**Kick-off: camping moka pot**

Our backpacking customers want real moka coffee at camp, but they won't carry a kitchen pot and a mug. We need a stovetop moka pot for one person, light enough for a weekend pack, that the user also drinks from. Plan for 20,000 a year.

**Use**
- It takes at least 180 ml of water and delivers at least 115 ml of coffee.
- It stands on folding gas stoves. Their support arms carry any footprint from 40 to 100 mm across.
- Users level the grounds with a spoon, pressing with up to 20 N.
- Cold hands must open and close it in one movement of the wrist, without regripping. If it twists, 3 N·m is the limit.
- The user lifts it and drinks from it by a hold with at least 25 mm of clear finger depth. Allow 10 N on that hold, knocks included.
- It needs a lid that can be lifted without touching its face. Coffee must not spit out during brewing.

**Carrying**
- Packed, it fits a cylinder 95 mm in diameter and 155 mm high, with everything that belongs to it.
- Dry mass is at most 240 g.

**Pressure and safety**
- Allow 1.5 bar gauge in normal brewing with fine coffee.
- If the coffee or the outlet clogs, the pot must relieve itself before 2.5 bar gauge, with no action by the user. The halves must never part under pressure.

**Environment**
- Open flame, steam, grit, and acidic coffee left in the pot overnight. No coatings on surfaces that touch the drink.

Processes and suppliers are open.

---

**One vessel fewer**

The user drinks from the pot, so the first question is what to drink from. A conventional pot with a jug on top needs a separate mug. A plain mug of 80 mm diameter and 58 mm height in 0.4 mm titanium adds about 35 g, which would take the finished pot past 240 g. So the upper half becomes the cup: it locks onto the boiler for brewing and comes off for drinking.

Grade 2 titanium suits bare contact with acidic coffee. Stainless steel would too, but the roughly 220 g of sheet and wire here would weigh about 385 g in it. Aluminium would need thicker walls and a coating.

I set boiler and cup at 80 mm diameter. A 90 mm pot, with the 3.2 mm a side that a locking skirt takes, measures 96 mm and won't pack. A 70 mm pot needs 31% more depth for the same water and stands taller on a smaller foot.

The top fill mark is 207 ml, 46.1 mm above the stove. The funnel's inlet is at 10 mm, so about 31 ml stays behind and protects the thin base. That sends 176 ml upward. The basket takes about 30 g of coffee, which keeps 1.2 to 1.5 g of water per gram, so 131 to 140 ml reaches the cup. The cup holds about 182 ml below the riser's outlets, so even a brew without coffee doesn't run back.

**Thin floors under pressure**

I rate the boiler at 2.2 bar and 135 °C, above a 2 bar relief. A flat base of 0.6 mm sheet, clamped at 35 mm radius, would see 0.75 × 0.22 × 35² / 0.6² = 561 MPa, against a hot yield of about 205 MPa. I therefore arch the base inward by 7 mm; it stands on a ring 70 mm across. I estimate 157 MPa at 2.2 bar, still to be tested. The cup's floor arches 8 mm, which also collects the coffee under the riser. In 0.4 mm sheet I'd expect it to start yielding locally near 1.9 bar, short of the memo's 2.5 bar. That pressure rises at least in step with the thickness, so the cup is drawn from 0.55 mm: 1.9 × 0.55 / 0.4 = 2.6 bar.

**Closing it with one wrist movement**

Pressure acts inside a seal of about 36.3 mm radius: π × 36.3² × 0.15 = 621 N at 1.5 bar, and 911 N at 2.2 bar. A continuous single-start thread would hold this, but it needs about a full turn before it bears all round, and so a regrip.

I choose a four-start bayonet instead. A 1 mm titanium collar, welded round the cup, has four inward ribs that run under four lugs pressed out of the boiler. Ribs and lugs overlap by 1.3 mm radially. The lead is 12 mm, so the 40° turn from open to hand-tight draws the cup down 1.3 mm. The slope is 2.5°, a tangent of 0.044, well below the friction of metal on metal, so pressure can't unscrew it. A pip on the boiler stops each rib 5° further on, with the whole lug still supported. A 0.4 mm band inside the boiler backs the lugs.

In 0.8 mm sheet the hot ribs would start yielding near 2 bar. They bend, so their strength grows with the square of the thickness: 2 × (1 / 0.8)² = 3.1 bar at 1 mm. The thicker sheet needs rounder ribs, which wedge a little harder; less a tenth for that, about 2.8 bar is left.

The seal decides the torque. A plain silicone ring squeezed 15% on the flat ledge needs at least 0.15 × 1.5 MPa × 838 mm² = 189 N. At 35 mm radius and a friction of 0.5 that is already 3.3 N·m. I use a 3 mm ring with two low lips instead, one on the boiler's ledge and one on the basket's lip. They close by 0.7 and 0.5 mm, and pressure between them shuts both harder. I estimate 1.6 N·m wet and 2.7 N·m dry.

**When the coffee clogs**

A small bleed hole in the funnel is the lightest relief, but it leads into the same passage that has clogged, and it wastes steam in every brew. I buy an M6 stainless valve set at 2 bar, with a 6 × 1 silicone O-ring and a thin ISO 4035 nut. Its axis is at 51.5 mm, 5.4 mm above the top mark. The head is 3 mm thick and reaches above the collar's lower edge. On the plain wall its face would be at 43 mm radius, beyond the collar's inner 42.2 mm, so it sits on a flat sunk 1.8 mm.

**Coffee path, hold and lid**

Water climbs a 9.2 mm bore, spreads in a shallow cone and passes two filters. Each has 169 holes of 0.8 mm, together 85 mm² against the bore's 66 mm². The upper filter is 0.6 mm thick and domed, since it takes the full pressure if it clogs. The riser is closed by a cap and has two side outlets below it, so the stream doesn't strike the lid.

A fixed handle would break the packing diameter. Two frames of 2.5 mm titanium wire turn in a bracket on the cup. Swung out, they stop against each other; folded, they wrap the wall. Their ends are bent 4° further than they sit, so friction holds them without a separate spring. The lid has three 2 mm vents and a wire loop that folds into its dish. Slid 5 mm into a notch, the loop locks upright.

**Making and assembling it**

At 20,000 a year dies pay, so the shells are deep drawn, with arched floors and drawn radii. The boiler starts as a straight can. The band goes in as a plain ring and is welded along both edges; then both are embossed together, which leaves no hollow between them. Next the valve hole is pierced, after its flat so that embossing can't stretch it, and the mouth is necked in to form the ledge. The collar's ribs are pressed after it is welded to the cup, so that their height is set from the gasket's seat. Tubes are sawn, wires are CNC bent, and the gasket is compression moulded.

The valve goes into the finished boiler. The capped riser is welded into the cup, then the collar is added and ribbed. The handles are laid in their bracket, which is spot welded on. The upper filter goes under the cup and the gasket is pressed in round it. In the funnel, the basket's waist is rolled over the lower filter and the tube is welded on. The lid's loop is trapped under a spot-welded tab. Weldments are blasted and washed before any silicone is fitted.

**Check against the memo**

- **Packed size:** met, 86 mm across the folded handles and 139 mm high, against 95 and 155 mm. With the loop raised it stands 155 mm.
- **Mass:** about 231 g by estimate, against 240 g, and over my own aim of 190 g. The pin asked for below comes on top, with 9 g left for it. Sheet 5% over its nominal thickness would use that up, so the limit isn't shown to hold until the sheet's tolerance is set and the pot is weighed with its pin.
- **Water and coffee:** 207 ml against 180 ml, met; 131 to 140 ml in the cup, against 115 ml, is to be tested.
- **Stove:** met, on a 70 mm ring, between the 40 and 100 mm that the arms carry.
- **Spoon, 20 N:** met by calculation, with about 62 MPa in the lower filter and 15 MPa in the basket's lip when the coffee spreads the load, below the cold yield of 275 MPa.
- **Closing:** 40° to tight and 45° to the stop, within the roughly 80° that a forearm turns one way, met. The torque is to be tested.
- **Hold:** 31 mm of finger depth against 25 mm, met. With 5 N on each handle, one arm alone would see 5 × 34 / 1.53 = 111 MPa, below the hot yield of about 205 MPa. A knock can put all 10 N on one handle, and one arm alone would then see 222 MPa. That stays open: either a sum shows that both arms share the load, or the wire must be thicker. How hot the wire gets is to be tested.
- **Lid:** liftable by its loop, which stands 16 mm above it, met if the loop is raised before brewing. Spitting is to be tested.
- **Coatings:** none, met. Grit in the lock, the flame's heat and steam on the silicone and coffee left overnight are to be tested.
- **Pressure:** brewing at 1.5 bar and relief at 2 bar are both to be tested.
- **Halves never parting:** missed. Pressure can't unscrew the lock, but nothing stops a user from twisting it open while some pressure is left. The boiler needs a pin that its pressure pushes out to block the collar, as on a pressure cooker, and that springs back once the pressure is gone. Its place and spring have to be worked out, and it costs some grams and one more seal.

The margin on pressure is a weak spot. I expect the cup's floor to start yielding locally near 2.6 bar and the ribs near 2.8 bar when hot, though both should hold far more before they let go. That is little above the memo's 2.5 bar and rests on estimates, so both are to be tested. The seal is the other one: heights scatter by about ±0.3 mm, and the thin lips must absorb that by bending. At worst the basket's lip closes by only 0.2 mm, so sealing and torque have to be worked out at both ends of the scatter before release.

**A lock that still opens under pressure**

The pin isn't in the model that follows, and the pot can't be released without it.

design.py (build123d, millimetres) builds the pieces and their assembly, and ends with product, the parts list, where each made piece names the folder of its shop programs. Its other words: bodies: what moves as one, the first standing still; joins: how the copies of a body hold; joints: a tree, each at 0 in the pose drawn; after: joints that move first; holds_by: the pair that keeps a setting, or hand, or load; loose: taken away before the rest moves; stops: copies that meet at the end of a range; order: each copy with the way it comes from, and how far; show: about six seconds of the product at work; comes_out: pulls right out; yearly: how many are made in a year; spec: the ratings, loads, sizes and flows of such a product; turn: leaves its place by turning.

FILE: design.py
"""Titanium camping moka pot: boiler, funnel, twist-lock cup with folding handles, and lid."""
from math import acos, atan, degrees, pi, radians, sin, sqrt, tan

from build123d import *


TITANIUM = "titanium grade 2"
POT_R = 40
SHEET = 0.4  # lower filter, band and lid
STRIP = 0.5  # riser cap, bracket and tab
DRAW_R, BLEND_R = 1.2, 4  # drawn corners
PINCH = 0.02  # wires are drawn snug in their channels, where their sprung ends take up some play

# Boiler, and the band that lines its locking lugs
BASE_R = 5
BASE_RISE, BASE_SLOPE, BASE_CROWN, BASE_ML = 7, 24, 72, 15  # the hollow base and the room it takes
BOILER_T, BOILER_H, SHOULDER_R, MOUTH_R, MOUTH_CURL, MOUTH_ANGLE = 0.6, 77, 3, 31.6, 1.8, 60
LUG_R, LUG_H, LUG_ARC, LUG_BLEND, PIP_H = 2.2, 1.7, 20, 1.6, 1.5
WALL_Z, BAND_H = 15, 12  # the wall is embossed from here up to the shoulder
MARKS_ML, MARK_AT, MARK_ARC, MARK_R, MARK_DEPTH = (100, 150, 207), 115, 10, 0.5, 0.3  # fill scale

# Bought safety valve M6, O-ring 6 x 1 and ISO 4035 nut, above the water at the back, sunk clear of the collar
VALVE_D, VALVE_HEX, VALVE_HEAD, VALVE_SHANK, STEM_D, STEM_H = 6, 10, 3, 5.5, 2.5, 1
ORING_CORD, RECESS_D, RECESS_H, NUT_H = 1, 8.6, 0.8, 3
VALVE_Z, VALVE_HOLE, FLAT_R, FLAT_DEPTH, FLAT_SLOPE, FLAT_BLEND = 51.5, 6.2, 6.5, 1.8, 35, 2

# Collar: its ribs are short lengths of a four-start right-hand thread
COLLAR_T, COLLAR_R, COLLAR_Z, COLLAR_H, SEAM_R = 1, 43.2, 55, 29.5, 1.6
STEP_Z, STEP_H, STEP_R, NECK_BLEND = 17.5, 3.5, 3, 5
LOCKS, LEAD, LOCK_AT = 4, 12, -96
RIB_Z, RIB_ARC, RIB_DEPTH = 11.5, 35, 1.8
RIB_R, RIB_BLEND = 2, 3  # inside radii of two thicknesses
LOCK_TURN, OVERTURN = 40, 5  # degrees from open to hand-tight, and from there to the stop
NECK_PLAY = 0.05

# Cup
CUP_T, RIM_Z, CURL_R = 0.55, 138.5, 1.65
CURL_ANGLE, FLOOR_RISE, FLOOR_SLOPE, FLOOR_CROWN, FOOT_CORNER = 300, 8, 25, 60, 1.6

# Gasket of 40 Shore A: a solid ring with two low lips, so that a hand can lock it as on a pressure cooker
GASKET_T, GASKET_GAP, GASKET_GRIP, GASKET_BLEND, SEAL_T = 3, 1, 0.3, 0.25, 0.7
LEDGE_SEAL, BASKET_SEAL = (38.4, 36.3, 0.7), (32.6, 32.9, 0.5)  # lip's root radius, tip radius, squeeze

# Filters: the upper one is dished into the gasket, the lower one rolled into the basket
FILTER_HOLE, FILTER_PITCH, FILTER_RINGS = 0.8, 3.8, 7
UPPER_T, UPPER_R, PAN_R, PAN_DEPTH, UPPER_RISE, UPPER_SLOPE, UPPER_CROWN = 0.6, 34.5, 31, 4, 5, 18, 80
LOWER_DOME_R, LOWER_RISE = 28.5, 1.5

# Funnel and riser
TUBE_R, TUBE_T, TUBE_PROUD, INLET_Z = 5, 0.4, 1, 10
BASKET_T, BASKET_R, BASKET_DEPTH, LIP_R = 0.3, 31.2, 31, 34.5
SHELF_R, CONE_H, LAND_R, WAIST = 26, 7, 9, 1.4
RISER_L, OUTLET_D, OUTLET_Z, CAP_LAP = 44, 5, 38, 2

# Handles and their bracket
WIRE_R, WIRE_BEND, ARM_R = 1.25, 2.5, 35
HANDLE_Z, HANDLE_H, REACH, KNEE, ARM_RISE = 89.5, 44, 34, 13, 3.5
STUB, FOLD, HANDLE_PRELOAD = 20, 155.5, 4  # the ends are bent further than they sit
BRACKET_W, BRACKET_H, BRACKET_CORNER, BRACKET_BLEND = 50, 39.5, 5, 2
BACK_GAP = 0.1  # between the bracket's flat back and the cup
SPOT_D, SPOT_DEPTH, SPOT_AT, SPOT_PITCH = 2.5, 0.05, 33, 15.5

# Lid, its tab and loop
LID_R, LID_TURN, DISH_R, DISH_DEPTH, DISH_CORNER = 42.8, 39, 39.15, 4.5, 1.6
DROOP_W, DROOP, DROOP_R, EDGE_R = 1, 0.3, 3, 0.15
VENT_D, VENT_AT, VENT_STEP, VENTS = 2, 28, 10, 3
TAB_L, TAB_W, TAB_CORNER, TAB_SPAN, TAB_ARCH, TAB_BLEND = 39, 18.5, 5, 16, 0.4, 0.8
NOTCH_W, NOTCH_AT = 1.9, 3.5
LOOP_R, LOOP_BEND, LOOP_SIDE, LOOP_LEAN = 0.8, 2, 24, 10
LOOP_GAP, LOOP_FOLD, LOOP_PRELOAD = 0.4, 90, 3

# Sizes that follow
HEEL_R = POT_R - FOOT_CORNER * (1 + tan(radians(FLOOR_SLOPE / 2)))
GASKET_Z = BOILER_H + GASKET_GAP + GASKET_T
GASKET_STEP = (HEEL_R - UPPER_R) * tan(radians(FLOOR_SLOPE)) - UPPER_T  # the filter's edge bears on the cup's floor
GASKET_R = POT_R + NECK_PLAY + GASKET_GRIP
FLOOR_Z = GASKET_Z - GASKET_STEP
CUP_H = RIM_Z - FLOOR_Z
NECK_R = POT_R + NECK_PLAY + COLLAR_T
CURL_AT = (POT_R - CUP_T + CURL_R, CUP_H - CURL_R)
RIB_AT, LUG_AT, PIP_AT = COLLAR_R - RIB_DEPTH + RIB_R, POT_R + LUG_H - LUG_R, POT_R + PIP_H - LUG_R
RIB_SLOPE = degrees(atan(LEAD / (2 * pi * RIB_AT)))
CONTACT = LUG_R + RIB_R + COLLAR_T  # between the centres of a rib and of what it touches
LUG_Z = COLLAR_Z + RIB_Z + sqrt(CONTACT**2 - (RIB_AT - LUG_AT) ** 2)
LUG_TURN = (RIB_ARC - LUG_ARC) / 2 - OVERTURN  # at the stop, the whole lug is still on the rib
PIP_TURN = -RIB_ARC / 2 - OVERTURN - degrees(acos((RIB_AT**2 + PIP_AT**2 - CONTACT**2) / (2 * RIB_AT * PIP_AT)))
LEDGE_R = MOUTH_R + MOUTH_CURL * sin(radians(MOUTH_ANGLE))
MARKS_Z = [BOILER_T + 1000 * (ml + BASE_ML) / (pi * (POT_R - BOILER_T) ** 2) for ml in MARKS_ML]
ON_FLAT = Location((0, POT_R - FLAT_DEPTH, VALVE_Z), (-90, 0, 0))
WALL_H, BAND_R, BAND_Z = BOILER_H - SHOULDER_R - WALL_Z, POT_R - BOILER_T, BOILER_H - SHOULDER_R - BAND_H
LOWER_R = BASKET_R - DRAW_R + sqrt((DRAW_R - BASKET_T) ** 2 - (SHEET / 2) ** 2)
FUNNEL_DEPTH = BASKET_DEPTH + CONE_H
TUBE_L = BOILER_H - FUNNEL_DEPTH + TUBE_PROUD - INLET_Z
RISER_Z = FLOOR_Z + FLOOR_RISE - TUBE_PROUD
HINGE_X = WIRE_R - POT_R - BACK_GAP
HINGE_Y = sqrt((POT_R + WIRE_R) ** 2 - HINGE_X**2)
DISH_Z = RIM_Z - DISH_DEPTH + SHEET
CHANNEL_H = 3 * LOOP_R - PINCH  # to the corner of a 60 degree vee round the loop's wire
LOOP_SLIDE = LOOP_SIDE / 2 - LOOP_BEND * sqrt(3) - NOTCH_AT
ON_FLOOR = (Align.CENTER, Align.CENTER, Align.MIN)


def arch(radius, rise, slope, crown_r, corner_r):
    """Corners of a floor that is arched to bear pressure; its lowest ring lies at z = 0."""
    z = corner_r * (1 - tan(radians(45 + slope / 2)))
    return [(0, rise, 0), (radius - (rise - z) / tan(radians(slope)), rise, crown_r), (radius, z, corner_r)]


# Outer faces of the round shells: (r, z, bend radius)
BASE = arch(POT_R, BASE_RISE, BASE_SLOPE, BASE_CROWN, BASE_R)
BOILER = [*BASE, (POT_R, BOILER_H, SHOULDER_R), (LEDGE_R, BOILER_H, 0)]
COLLAR = [(COLLAR_R, 0, 0), (COLLAR_R, STEP_Z, STEP_R), (NECK_R, STEP_Z + STEP_H, NECK_BLEND),
          (NECK_R, COLLAR_H, SEAM_R), (0, COLLAR_H, 0)]
CUP = [*arch(POT_R, FLOOR_RISE, FLOOR_SLOPE, FLOOR_CROWN, FOOT_CORNER), (POT_R, CUP_H - CURL_R, 0)]
UPPER = [*arch(PAN_R, UPPER_RISE, UPPER_SLOPE, UPPER_CROWN, 3 * UPPER_T), (PAN_R, PAN_DEPTH, 2 * UPPER_T),
         (UPPER_R, PAN_DEPTH, 0)]
CONE = [(0, -FUNNEL_DEPTH, 0), (LAND_R, -FUNNEL_DEPTH, BLEND_R), (SHELF_R, -BASKET_DEPTH, BLEND_R)]
FOLD_IN = DRAW_R * sqrt(2)  # the basket's corner runs on round the filter's edge, into a waist with 45 degree flanks
BASKET = [*CONE, (BASKET_R + FOLD_IN, -BASKET_DEPTH, DRAW_R),
          (BASKET_R - WAIST, FOLD_IN + WAIST - BASKET_DEPTH, DRAW_R - BASKET_T),
          (BASKET_R, FOLD_IN + 2 * WAIST - BASKET_DEPTH, DRAW_R), (BASKET_R, 0, DRAW_R - BASKET_T), (LIP_R, 0, 0)]
CAP = [(TUBE_R + STRIP, 0, 0), (TUBE_R + STRIP, CAP_LAP + DRAW_R, DRAW_R), (0, CAP_LAP + DRAW_R, 0)]
LID = [(0, -DISH_DEPTH, 0), (DISH_R, -DISH_DEPTH, DISH_CORNER), (DISH_R, 0, DISH_CORNER),
       (LID_R - DROOP_W, 0, DROOP_R), (LID_R + DROOP_W, -2 * DROOP, 0)]

# The gasket's back, from its bore over the filter and the cup's floor to the collar: (r, z, radius)
GASKET = [(PAN_R, -GASKET_T, 0), (PAN_R, 0, 2 * UPPER_T),
          (HEEL_R - GASKET_STEP / tan(radians(FLOOR_SLOPE)), 0, FOOT_CORNER), (HEEL_R, -GASKET_STEP, FOOT_CORNER),
          (GASKET_R, -GASKET_STEP, GASKET_BLEND), (GASKET_R, -GASKET_T, 0)]

# Underside of the loop tab: (x, z, bend radius)
WING = [((CHANNEL_H - TAB_ARCH) / sqrt(3), TAB_ARCH, TAB_BLEND), (TAB_SPAN / 2, 0, BLEND_R), (TAB_L / 2, 0, 0)]
TAB = [*[(-x, z, r) for x, z, r in WING[::-1]], (0, CHANNEL_H, LOOP_R), *WING]

# Centre line of the lid loop: (x, y, z, bend radius)
LOOP = [(0, LOOP_GAP / 2, 0, 0), (0, LOOP_SIDE / 2, 0, LOOP_BEND), (0, 0, LOOP_SIDE * sqrt(3) / 2, LOOP_BEND),
        (0, -LOOP_SIDE / 2, 0, LOOP_BEND), (0, -LOOP_GAP / 2, 0, 0)]


def handle_line(side):
    """Centre line of a handle about its hinge. The arms curve so that they wrap the cup when folded."""
    y = side * (WIRE_R - HINGE_Y)
    return [(0, 0, HANDLE_H - STUB, 0), (0, 0, HANDLE_H, WIRE_BEND), (-KNEE, y, HANDLE_H, ARM_R),
            (-REACH, y, HANDLE_H, WIRE_BEND), (-REACH, y, ARM_RISE, WIRE_BEND),
            (-KNEE, y, ARM_RISE / 2, ARM_R), (0, 0, 0, WIRE_BEND), (0, 0, STUB, 0)]


def bent(corners):
    """A line through corners; the last figure of each is its bend radius."""
    with BuildLine() as line:
        FilletPolyline([c[:-1] for c in corners], radius=[c[-1] for c in corners[1:-1]])
    return line.wire()


def shell(corners, thickness):
    """A round shell, with its wall on the left of its corners."""
    with BuildPart() as part:
        with BuildSketch(Plane.XZ):
            with BuildLine():
                add(bent(corners))
                offset(amount=thickness, side=Side.LEFT)
            make_face()
        revolve()
    return part.part


def curl(centre, radius, start, angle, thickness):
    """A rolled edge, with its wall inside the radius."""
    with BuildPart() as part:
        with BuildSketch(Plane.XZ):
            with BuildLine():
                CenterArc(centre, radius, start, angle)
                offset(amount=thickness, side=Side.LEFT if angle > 0 else Side.RIGHT)
            make_face()
        revolve()
    return part.part


def wire(corners, radius):
    path = bent(corners)
    with BuildPart() as part:
        with BuildSketch(Plane(path @ 0, z_dir=path % 0)):
            Circle(radius)
        sweep(path=path)
    return part.part


def tube(length):
    with BuildPart() as part:
        Cylinder(TUBE_R, length, align=ON_FLOOR)
        Hole(TUBE_R - TUBE_T)
    return part.part


def bead(at, radius, arc):
    """A rib along a circle, centred on +x and round at both ends."""
    with BuildPart() as part:
        with BuildSketch(Plane.XZ.rotated((0, 0, -arc / 2))):
            with Locations((at, 0)):
                Circle(radius)
        revolve(revolution_arc=arc)
        for end in part.faces().filter_by(GeomType.PLANE):
            with Locations(Plane(end.center(), x_dir=end.center(), z_dir=end.normal_at())):
                Sphere(radius, arc_size1=0, align=ON_FLOOR)
    return part.part


def on_thread(z, start):
    return Locations([Location((0, 0, z), start + n * 360 / LOCKS) * Rot(X=RIB_SLOPE) for n in range(LOCKS)])


def roots(part, radius):
    """The edges along which pressings leave the wall of this radius."""
    walls = part.faces().filter_by(GeomType.CYLINDER).filter_by(lambda face: face.inner_wires())
    return min(walls, key=lambda face: abs(face.radius - radius)).inner_wires().edges()


def embossed(wall):
    """All that lies this far under the boiler's side: lugs and stop pips stand out, valve flat and ticks are sunk."""
    r, h = FLAT_R + wall * tan(radians(FLAT_SLOPE / 2)), 2 * FLAT_DEPTH
    with BuildPart() as side:
        with Locations(Location((0, 0, WALL_Z), LOCK_AT + 180 / LOCKS)):
            Cylinder(POT_R - wall, WALL_H, align=ON_FLOOR)
        with on_thread(LUG_Z, LOCK_AT):
            add(bead(LUG_AT, LUG_R - wall, LUG_ARC), rotation=(0, 0, LUG_TURN))
        with on_thread(COLLAR_Z + RIB_Z, LOCK_AT), PolarLocations(PIP_AT, 1, PIP_TURN):
            Sphere(LUG_R - wall, rotation=(0, 0, 180))
        fillet(roots(side, POT_R - wall), LUG_BLEND + wall)
        with Locations(ON_FLAT * Pos(Z=-wall)):
            Cone(r, r + h / tan(radians(FLAT_SLOPE)), h, align=ON_FLOOR, mode=Mode.SUBTRACT)
        fillet(side.edges(Select.LAST).filter_by_position(Axis.Z, VALVE_Z - 2 * FLAT_R, BAND_Z), FLAT_BLEND)
        with Locations([Location((0, 0, z), MARK_AT) for z in MARKS_Z]):
            add(bead(POT_R - MARK_DEPTH + MARK_R, MARK_R + wall, MARK_ARC), mode=Mode.SUBTRACT)
    return side.part


def make_boiler():
    """A can with a hollow base, a sealing ledge, and four locking lugs with a pip beyond each that stops the rib."""
    with BuildPart() as boiler:
        add(shell(BOILER, BOILER_T))
        add(curl((LEDGE_R, BOILER_H - MOUTH_CURL), MOUTH_CURL, 90, MOUTH_ANGLE, BOILER_T))
        with Locations((0, 0, WALL_Z)):
            Cylinder(COLLAR_R, WALL_H, align=ON_FLOOR, mode=Mode.SUBTRACT)
        add(embossed(0) - embossed(BOILER_T))
        with Locations(ON_FLAT):
            Hole(VALVE_HOLE / 2, 2 * BOILER_T)
    return boiler.part


def make_collar():
    """A stepped skirt whose sunk ribs wedge under the boiler's lugs."""
    with BuildPart() as collar:
        add(shell(COLLAR, COLLAR_T))
        with on_thread(RIB_Z, 180 / LOCKS):
            add(bead(RIB_AT, RIB_R + COLLAR_T, RIB_ARC))
            add(bead(RIB_AT, RIB_R, RIB_ARC), mode=Mode.SUBTRACT)
        Cylinder(COLLAR_R, COLLAR_H, align=ON_FLOOR, mode=Mode.INTERSECT)
        for wall in (COLLAR_T, 0):
            fillet(roots(collar, COLLAR_R - wall), RIB_BLEND - wall)
        with Locations((0, 0, COLLAR_H)):
            Hole(POT_R + NECK_PLAY, 2 * SEAM_R)
    return collar.part


def make_band():
    """Lugs and pips are pressed through band and boiler together, so it backs them and leaves no hollow."""
    with BuildPart() as band:
        add(embossed(BOILER_T))
        add(embossed(BOILER_T + SHEET), mode=Mode.SUBTRACT)
        split(bisect_by=Plane.XY.offset(BAND_Z))
    return band.part


def hexagon(height):
    with BuildPart() as part:
        with BuildSketch():
            RegularPolygon(VALVE_HEX / 2, 6, major_radius=False)
        extrude(amount=height)
    return part.part


def make_safety_valve():
    """Its head clamps the wall metal to metal, and the recess sets the O-ring's squeeze."""
    with BuildPart() as valve:
        add(hexagon(VALVE_HEAD))
        Cylinder(RECESS_D / 2, RECESS_H, align=ON_FLOOR, mode=Mode.SUBTRACT)
        Cylinder(STEM_D / 2, VALVE_HEAD + STEM_H, align=ON_FLOOR)
        with Locations((0, 0, -VALVE_SHANK)):
            Cylinder(VALVE_D / 2, VALVE_SHANK + RECESS_H, align=ON_FLOOR)
    return valve.part


def make_valve_seal():
    return Torus((VALVE_D + ORING_CORD) / 2, ORING_CORD / 2)


def make_valve_nut():
    with BuildPart() as nut:
        add(hexagon(NUT_H))
        Hole(VALVE_D / 2)
    return nut.part


def make_cup():
    """Its floor is the gasket's seat and arches up to the riser; its rim is curled for drinking."""
    with BuildPart() as cup:
        add(shell(CUP, CUP_T))
        add(curl(CURL_AT, CURL_R, 180, -CURL_ANGLE, CUP_T))
        Hole(TUBE_R)
    return cup.part


def make_riser():
    with BuildPart() as riser:
        add(tube(RISER_L))
        with Locations(Plane.XZ.shift_origin((0, 0, OUTLET_Z))):
            Hole(OUTLET_D / 2)
    return riser.part


def make_riser_cap():
    return shell(CAP, STRIP)


def make_gasket():
    """At its free size, below z = 0. Locking folds the lips against the ring, and pressure shuts them harder."""
    lips = ((*LEDGE_SEAL, GASKET_GAP), (*BASKET_SEAL, GASKET_GAP - BASKET_T))
    with BuildPart() as gasket:
        with BuildSketch(Plane.XZ):
            with BuildLine():
                add(bent(GASKET))
                Line(GASKET[-1][:2], GASKET[0][:2])
            make_face()
            for root_r, tip_r, squeeze, gap in lips:
                root, tip = Vector(root_r, -GASKET_T), Vector(tip_r, SEAL_T / 2 - GASKET_T - gap - squeeze)
                SlotCenterPoint((root + tip) / 2, tip, SEAL_T)
            offset(amount=GASKET_BLEND)
            offset(amount=-GASKET_BLEND)
        revolve()
    return gasket.part


def filter_holes():
    rings = [PolarLocations(n * FILTER_PITCH, max(6 * n, 1)) for n in range(FILTER_RINGS + 1)]
    return [place.position for ring in rings for place in ring]


def dome(radius):
    """The lower filter's convex disc, with a flat rim out to this radius."""
    with BuildPart() as disc:
        with BuildSketch(Plane.XZ):
            with BuildLine() as line:
                TangentArc((0, LOWER_RISE), (LOWER_DOME_R, 0), tangent=(1, 0))
                Line((LOWER_DOME_R, 0), (radius, 0))
                fillet(line.vertices().sort_by(Axis.X)[1], BLEND_R)
                offset(amount=SHEET, side=Side.LEFT)
            make_face()
        revolve()
    return disc.part


def perforated(disc):
    holes = filter_holes()
    with BuildPart() as plate:
        add(disc)
        with Locations(holes):
            Hole(FILTER_HOLE / 2)
    return plate.part


def make_upper_filter():
    return perforated(shell(UPPER, UPPER_T))


def make_lower_filter():
    return perforated(dome(LOWER_R))


def make_basket():
    with BuildPart() as basket:
        add(shell(BASKET, BASKET_T))
        Hole(TUBE_R)
    return basket.part


def make_funnel_tube():
    return tube(TUBE_L)


def bracket_form(height):
    """A hat section round the cup; a handle turns in each corner between hat and cup."""
    with BuildSketch() as under:
        Circle(POT_R)
        Rectangle(POT_R + BACK_GAP - PINCH, 2 * (HINGE_Y + WIRE_R - PINCH), align=(Align.MAX, Align.CENTER))
        fillet(under.vertices().group_by(Axis.X)[1], BRACKET_BLEND)
        fillet(under.vertices().group_by(Axis.X)[0], WIRE_R)
    with BuildPart() as form:
        with BuildSketch():
            offset(under.sketch, STRIP, mode=Mode.ADD)
            add(under, mode=Mode.SUBTRACT)
        extrude(amount=height / 2, both=True)
    return form.part


def make_bracket():
    # Drawn with the six marks that the welding electrodes leave later
    with BuildPart() as bracket:
        add(bracket_form(2 * BRACKET_H))
        with BuildSketch(Plane.YZ):
            RectangleRounded(BRACKET_W, BRACKET_H, BRACKET_CORNER)
        extrude(amount=-2 * POT_R, mode=Mode.INTERSECT)
        with Locations([(0, 0, n * SPOT_PITCH) for n in (-1, 0, 1)]):
            with PolarLocations(POT_R + STRIP - SPOT_DEPTH, 2, 180 - SPOT_AT, 4 * SPOT_AT):
                Cylinder(SPOT_D / 2, STRIP, rotation=(0, 90, 0), align=ON_FLOOR, mode=Mode.SUBTRACT)
    return bracket.part


def make_front_handle():
    return wire(handle_line(-1), WIRE_R)


def make_rear_handle():
    return wire(handle_line(1), WIRE_R)


def vents():
    return PolarLocations(VENT_AT, VENTS, -VENT_STEP, VENTS * VENT_STEP)


def make_lid():
    with BuildPart() as lid:
        add(shell(LID, SHEET))
        Cylinder(LID_R, 4 * DISH_DEPTH, mode=Mode.INTERSECT)
        fillet(lid.edges().group_by(SortBy.LENGTH)[-1], EDGE_R)
        with vents():
            Hole(VENT_D / 2)
    return lid.part


def tab_form(width):
    """A strip with a channel along y that pinches the loop on the lid."""
    with BuildPart() as form:
        with BuildSketch(Plane.XZ):
            with BuildLine():
                add(bent(TAB))
                offset(amount=STRIP, side=Side.LEFT)
            make_face()
        extrude(amount=width / 2, both=True)
    return form.part

def make_loop_tab():
    """A diamond that nests in the folded loop. Slid into the notch, the loop is locked upright."""
    with BuildPart() as tab:
        add(tab_form(TAB_W))
        with BuildSketch() as outline:
            Polygon((TAB_L / 2, 0), (0, TAB_W / 2), (-TAB_L / 2, 0), (0, -TAB_W / 2))
            fillet(outline.vertices(), TAB_CORNER)
            with Locations((0, -TAB_W / 2)):
                SlotOverall(TAB_W - 2 * NOTCH_AT, NOTCH_W, rotation=90, mode=Mode.SUBTRACT)
        extrude(amount=TAB_W, both=True, mode=Mode.INTERSECT)
    return tab.part


def make_lid_loop():
    return wire(LOOP, LOOP_R)

if __name__ == "__main__":
    on_lid = Location((0, 0, DISH_Z), LID_TURN)
    assembly = Compound(children=[
        Location() * make_boiler(),  # Boiler-1
        Location() * make_band(),  # Band-1
        ON_FLAT * make_safety_valve(),  # Safety valve-1
        ON_FLAT * Location((0, 0, RECESS_H / 2)) * make_valve_seal(),  # Valve seal-1
        ON_FLAT * Location((0, 0, -BOILER_T - NUT_H)) * make_valve_nut(),  # Valve nut-1
        Location((0, 0, BOILER_H)) * make_basket(),  # Basket-1
        Location((0, 0, INLET_Z)) * make_funnel_tube(),  # Funnel tube-1
        Location((0, 0, BOILER_H - BASKET_DEPTH + DRAW_R - SHEET / 2)) * make_lower_filter(),  # Lower filter-1
        Location((0, 0, FLOOR_Z)) * make_cup(),  # Cup-1
        Location((0, 0, RISER_Z)) * make_riser(),  # Riser-1
        Location((0, 0, RISER_Z + RISER_L - CAP_LAP)) * make_riser_cap(),  # Riser cap-1
        Location((0, 0, COLLAR_Z), LOCK_AT - 180 / LOCKS) * make_collar(),  # Collar-1
        Location((0, 0, GASKET_Z - PAN_DEPTH)) * make_upper_filter(),  # Upper filter-1
        Location((0, 0, GASKET_Z)) * make_gasket(),  # Gasket-1
        Location((0, 0, HANDLE_Z + HANDLE_H / 2)) * make_bracket(),  # Bracket-1
        Location((HINGE_X, -HINGE_Y, HANDLE_Z)) * make_front_handle(),  # Front handle-1
        Location((HINGE_X, HINGE_Y, HANDLE_Z)) * make_rear_handle(),  # Rear handle-1
        Location((0, 0, RIM_Z), LID_TURN) * make_lid(),  # Lid-1
        on_lid * make_loop_tab(),  # Loop tab-1
        on_lid * Location((0, 0, LOOP_R), (0, -LOOP_LEAN, 0)) * make_lid_loop(),  # Lid loop-1
    ])

METAL = ["Boiler", "Band", "Basket", "Funnel tube", "Lower filter", "Cup", "Riser", "Riser cap", "Collar",
         "Upper filter", "Bracket", "Front handle", "Rear handle", "Lid", "Loop tab", "Lid loop"]
# Weldments are sandblasted and washed before the seals go in
PIECES = {name: {"folder": name.lower().replace(" ", "_"), "material": TITANIUM, "finish": "sandblasted titanium"}
          for name in METAL}
for name in ("Boiler", "Band", "Basket", "Collar"):  # each is embossed or rolled once its partner is fitted
    PIECES[name]["set"] = True
PIECES["Gasket"] = {"folder": "gasket", "material": "silicone", "finish": "white silicone"}
PIECES["Valve seal"] = {"bought": "O-ring 6 x 1, food silicone", "material": "silicone", "finish": "white silicone"}
STAINLESS, M6 = {"material": "stainless steel 304", "finish": "stainless steel"}, {"d": VALVE_D, "pitch": 1}
PIECES["Safety valve"] = {"bought": "moka pot safety valve M6, stainless, 2 bar", **STAINLESS, "grams": 2.5,
                          "threads": [{**M6, "male": True, "from": [0, 0, 0], "to": [0, 0, -VALVE_SHANK]}]}
PIECES["Valve nut"] = {"bought": "ISO4035 M6", **STAINLESS}
UP, DOWN = [0, 0, 1], [0, 0, -1]
LID_LIFT, LOOP_FLAT = 35, LOOP_LEAN + LOOP_FOLD

product = {
    "name": "Titanium camping moka pot",
    "yearly": 20000,
    "pieces": PIECES,
    "bodies": {
        "boiler": ["Boiler-1", "Band-1", "Safety valve-1", "Valve seal-1", "Valve nut-1"],
        "funnel": ["Basket-1", "Funnel tube-1", "Lower filter-1"],
        "cup": ["Cup-1", "Riser-1", "Riser cap-1", "Collar-1", "Upper filter-1", "Gasket-1", "Bracket-1"],
        "front handle": ["Front handle-1"],
        "rear handle": ["Rear handle-1"],
        "lid": ["Lid-1", "Loop tab-1"],
        "loop": ["Lid loop-1"],
    },
    "joins": [
        ["Boiler-1", "Band-1", "weld"],  # laser, all round both edges, while the can is still open
        ["Collar-1", "Cup-1", "weld"],  # laser, all round
        ["Funnel tube-1", "Basket-1", "weld"],  # laser, all round
        ["Riser-1", "Cup-1", "weld"],  # laser, all round
        ["Riser cap-1", "Riser-1", "weld"],  # laser, all round
        ["Bracket-1", "Cup-1", "weld"],  # three spots a side
        ["Loop tab-1", "Lid-1", "weld"],  # a spot at each tip
        ["Gasket-1", "Collar-1", "press"],  # squeezed between the neck and the upper filter, which it holds
        ["Basket-1", "Lower filter-1", "crimp"],  # the waist is rolled in over the filter's edge
    ],
    "joints": [
        # A bayonet: the ribs leave the lugs after 35 degrees, and the cup then lifts straight off
        {"name": "lock", "type": "screw", "on": "boiler", "moves": "cup", "at": [0, 0, LUG_Z], "axis": UP,
         "pitch": LEAD, "range": [-OVERTURN, LOCK_TURN], "comes_out": True, "holds_by": ["Gasket-1", "Boiler-1"]},
        {"name": "funnel", "type": "slide", "on": "boiler", "moves": "funnel", "at": [0, 0, BOILER_H], "axis": UP,
         "range": [0, BOILER_H - INLET_Z], "comes_out": True,
         "after": {"lock": LOCK_TURN}},  # the cup must also be lifted off
        {"name": "front fold", "type": "hinge", "on": "cup", "moves": "front handle", "axis": UP,
         "at": [HINGE_X, -HINGE_Y, HANDLE_Z], "range": [0, FOLD], "holds_by": ["Front handle-1", "Bracket-1"]},
        {"name": "rear fold", "type": "hinge", "on": "cup", "moves": "rear handle", "axis": DOWN,
         "at": [HINGE_X, HINGE_Y, HANDLE_Z], "range": [0, FOLD], "holds_by": ["Rear handle-1", "Bracket-1"]},
        {"name": "lid", "type": "slide", "on": "cup", "moves": "lid", "at": [0, 0, RIM_Z], "axis": UP,
         "range": [0, LID_LIFT], "loose": True},
        {"name": "loop", "type": "turn-slide", "on": "lid", "moves": "loop", "at": [0, 0, DISH_Z + LOOP_R],
         "axis": Vector(0, 1, 0).rotate(Axis.Z, LID_TURN), "after": {"loop.turn": LOOP_LEAN},
         "range": {"turn": [LOOP_LEAN - LOOP_FOLD, LOOP_FLAT], "slide": [0, LOOP_SLIDE]},
         "holds_by": ["Lid loop-1", "Loop tab-1"]},
    ],
    "stops": [
        {"joint": "lock", "at": -OVERTURN, "between": ["Collar-1", "Boiler-1"]},
        {"joint": "funnel", "at": 0, "between": ["Basket-1", "Boiler-1"]},
        # Each handle stops on the other; with that one folded, it swings on past the middle
        {"joint": "front fold", "at": 0, "between": ["Front handle-1", "Rear handle-1"]},
        {"joint": "rear fold", "at": 0, "between": ["Rear handle-1", "Front handle-1"]},
        {"joint": "front fold", "at": FOLD, "between": ["Front handle-1", "Cup-1"]},
        {"joint": "rear fold", "at": FOLD, "between": ["Rear handle-1", "Cup-1"]},
        *[{"joint": "loop.slide", "at": at, "between": ["Lid loop-1", "Loop tab-1"]} for at in (0, LOOP_SLIDE)],
        *[{"joint": "loop.turn", "at": LOOP_LEAN + way * LOOP_FOLD, "between": ["Lid loop-1", "Lid-1"]}
          for way in (-1, 1)],
    ],
    "order": [
        {"put": ["Boiler-1"]},
        {"put": ["Band-1"], "from": UP, "travel": 30},
        {"group": "valve", "steps": [
            {"put": ["Safety valve-1"]},
            {"put": ["Valve seal-1"], "from": [0, -1, 0], "travel": 10}]},
        {"put": ["@valve"], "from": [0, 1, 0], "travel": 10},
        {"put": ["Valve nut-1"], "path": [[0, -15, 0], [0, 0, 40]]},
        {"group": "funnel", "steps": [
            {"put": ["Basket-1"]},
            {"put": ["Lower filter-1"], "from": UP, "travel": 40},
            {"put": ["Funnel tube-1"], "from": DOWN, "travel": 10}]},
        {"put": ["@funnel"], "from": UP, "travel": 80},
        {"group": "cup", "steps": [
            {"put": ["Cup-1"]},
            {"group": "riser", "steps": [
                {"put": ["Riser-1"]},
                {"put": ["Riser cap-1"], "from": UP, "travel": 10}]},
            {"put": ["@riser"], "from": UP, "travel": 60},
            {"put": ["Collar-1"], "from": DOWN, "travel": 15},
            {"group": "handles", "steps": [
                {"put": ["Bracket-1"]},
                {"put": ["Front handle-1"], "path": [[9, 0, -0.5], [0, -40, 0]]},
                {"put": ["Rear handle-1"], "path": [[9, 0, -0.5], [0, 40, 0]]}]},
            {"put": ["@handles"], "from": [-1, 0, 0], "travel": 20},
            {"put": ["Upper filter-1"], "from": DOWN, "travel": 35},
            {"put": ["Gasket-1"], "from": DOWN, "travel": 35}]},
        {"put": ["@cup"], "turn": {"at": [0, 0, 0], "axis": UP, "angle": LOCK_TURN}, "from": UP, "travel": 30},
        {"group": "lid", "steps": [
            {"put": ["Lid-1"]},
            {"put": ["Lid loop-1"], "from": UP, "travel": 10},
            {"put": ["Loop tab-1"], "path": [[0, 0, 2], Vector(20, 0, 0).rotate(Axis.Z, LID_TURN), [0, 0, 25]]}]},
        {"put": ["@lid"], "from": UP, "travel": 15},
    ],
    "show": [
        {"move": {"lock": LOCK_TURN}, "seconds": 0.8},
        {"move": {"lock": 0, "loop.turn": LOOP_LEAN}, "seconds": 0.8},
        {"move": {"loop.slide": LOOP_SLIDE}, "seconds": 0.3},
        {"move": {"lid": LID_LIFT}, "seconds": 0.9},
        {"move": {"lid": 0}, "seconds": 0.7},
        {"move": {"loop.slide": 0}, "seconds": 0.3},
        {"move": {"front fold": FOLD, "rear fold": FOLD, "loop.turn": LOOP_FLAT}, "seconds": 1.3},
        {"move": {"front fold": 0, "rear fold": 0, "loop.turn": 0}, "seconds": 1.1},
    ],
    "spec": {
        "size": [117, 86, 155], "hot": {"Boiler-1": 135},
        "grams": 231,
        "loads": [{"in": "Boiler-1", "bar": 2.2}, {"joint": "lock", "newton_metres": 3},
                  *[{"on": handle, "newtons": 5, "way": UP} for handle in ("Front handle-1", "Rear handle-1")]],
        "flows": [{"of": "water", "bar": 1.5, "in": [0, 0, INLET_Z + 1], "out": [0, 0, RISER_Z + OUTLET_Z]}],
    },
}
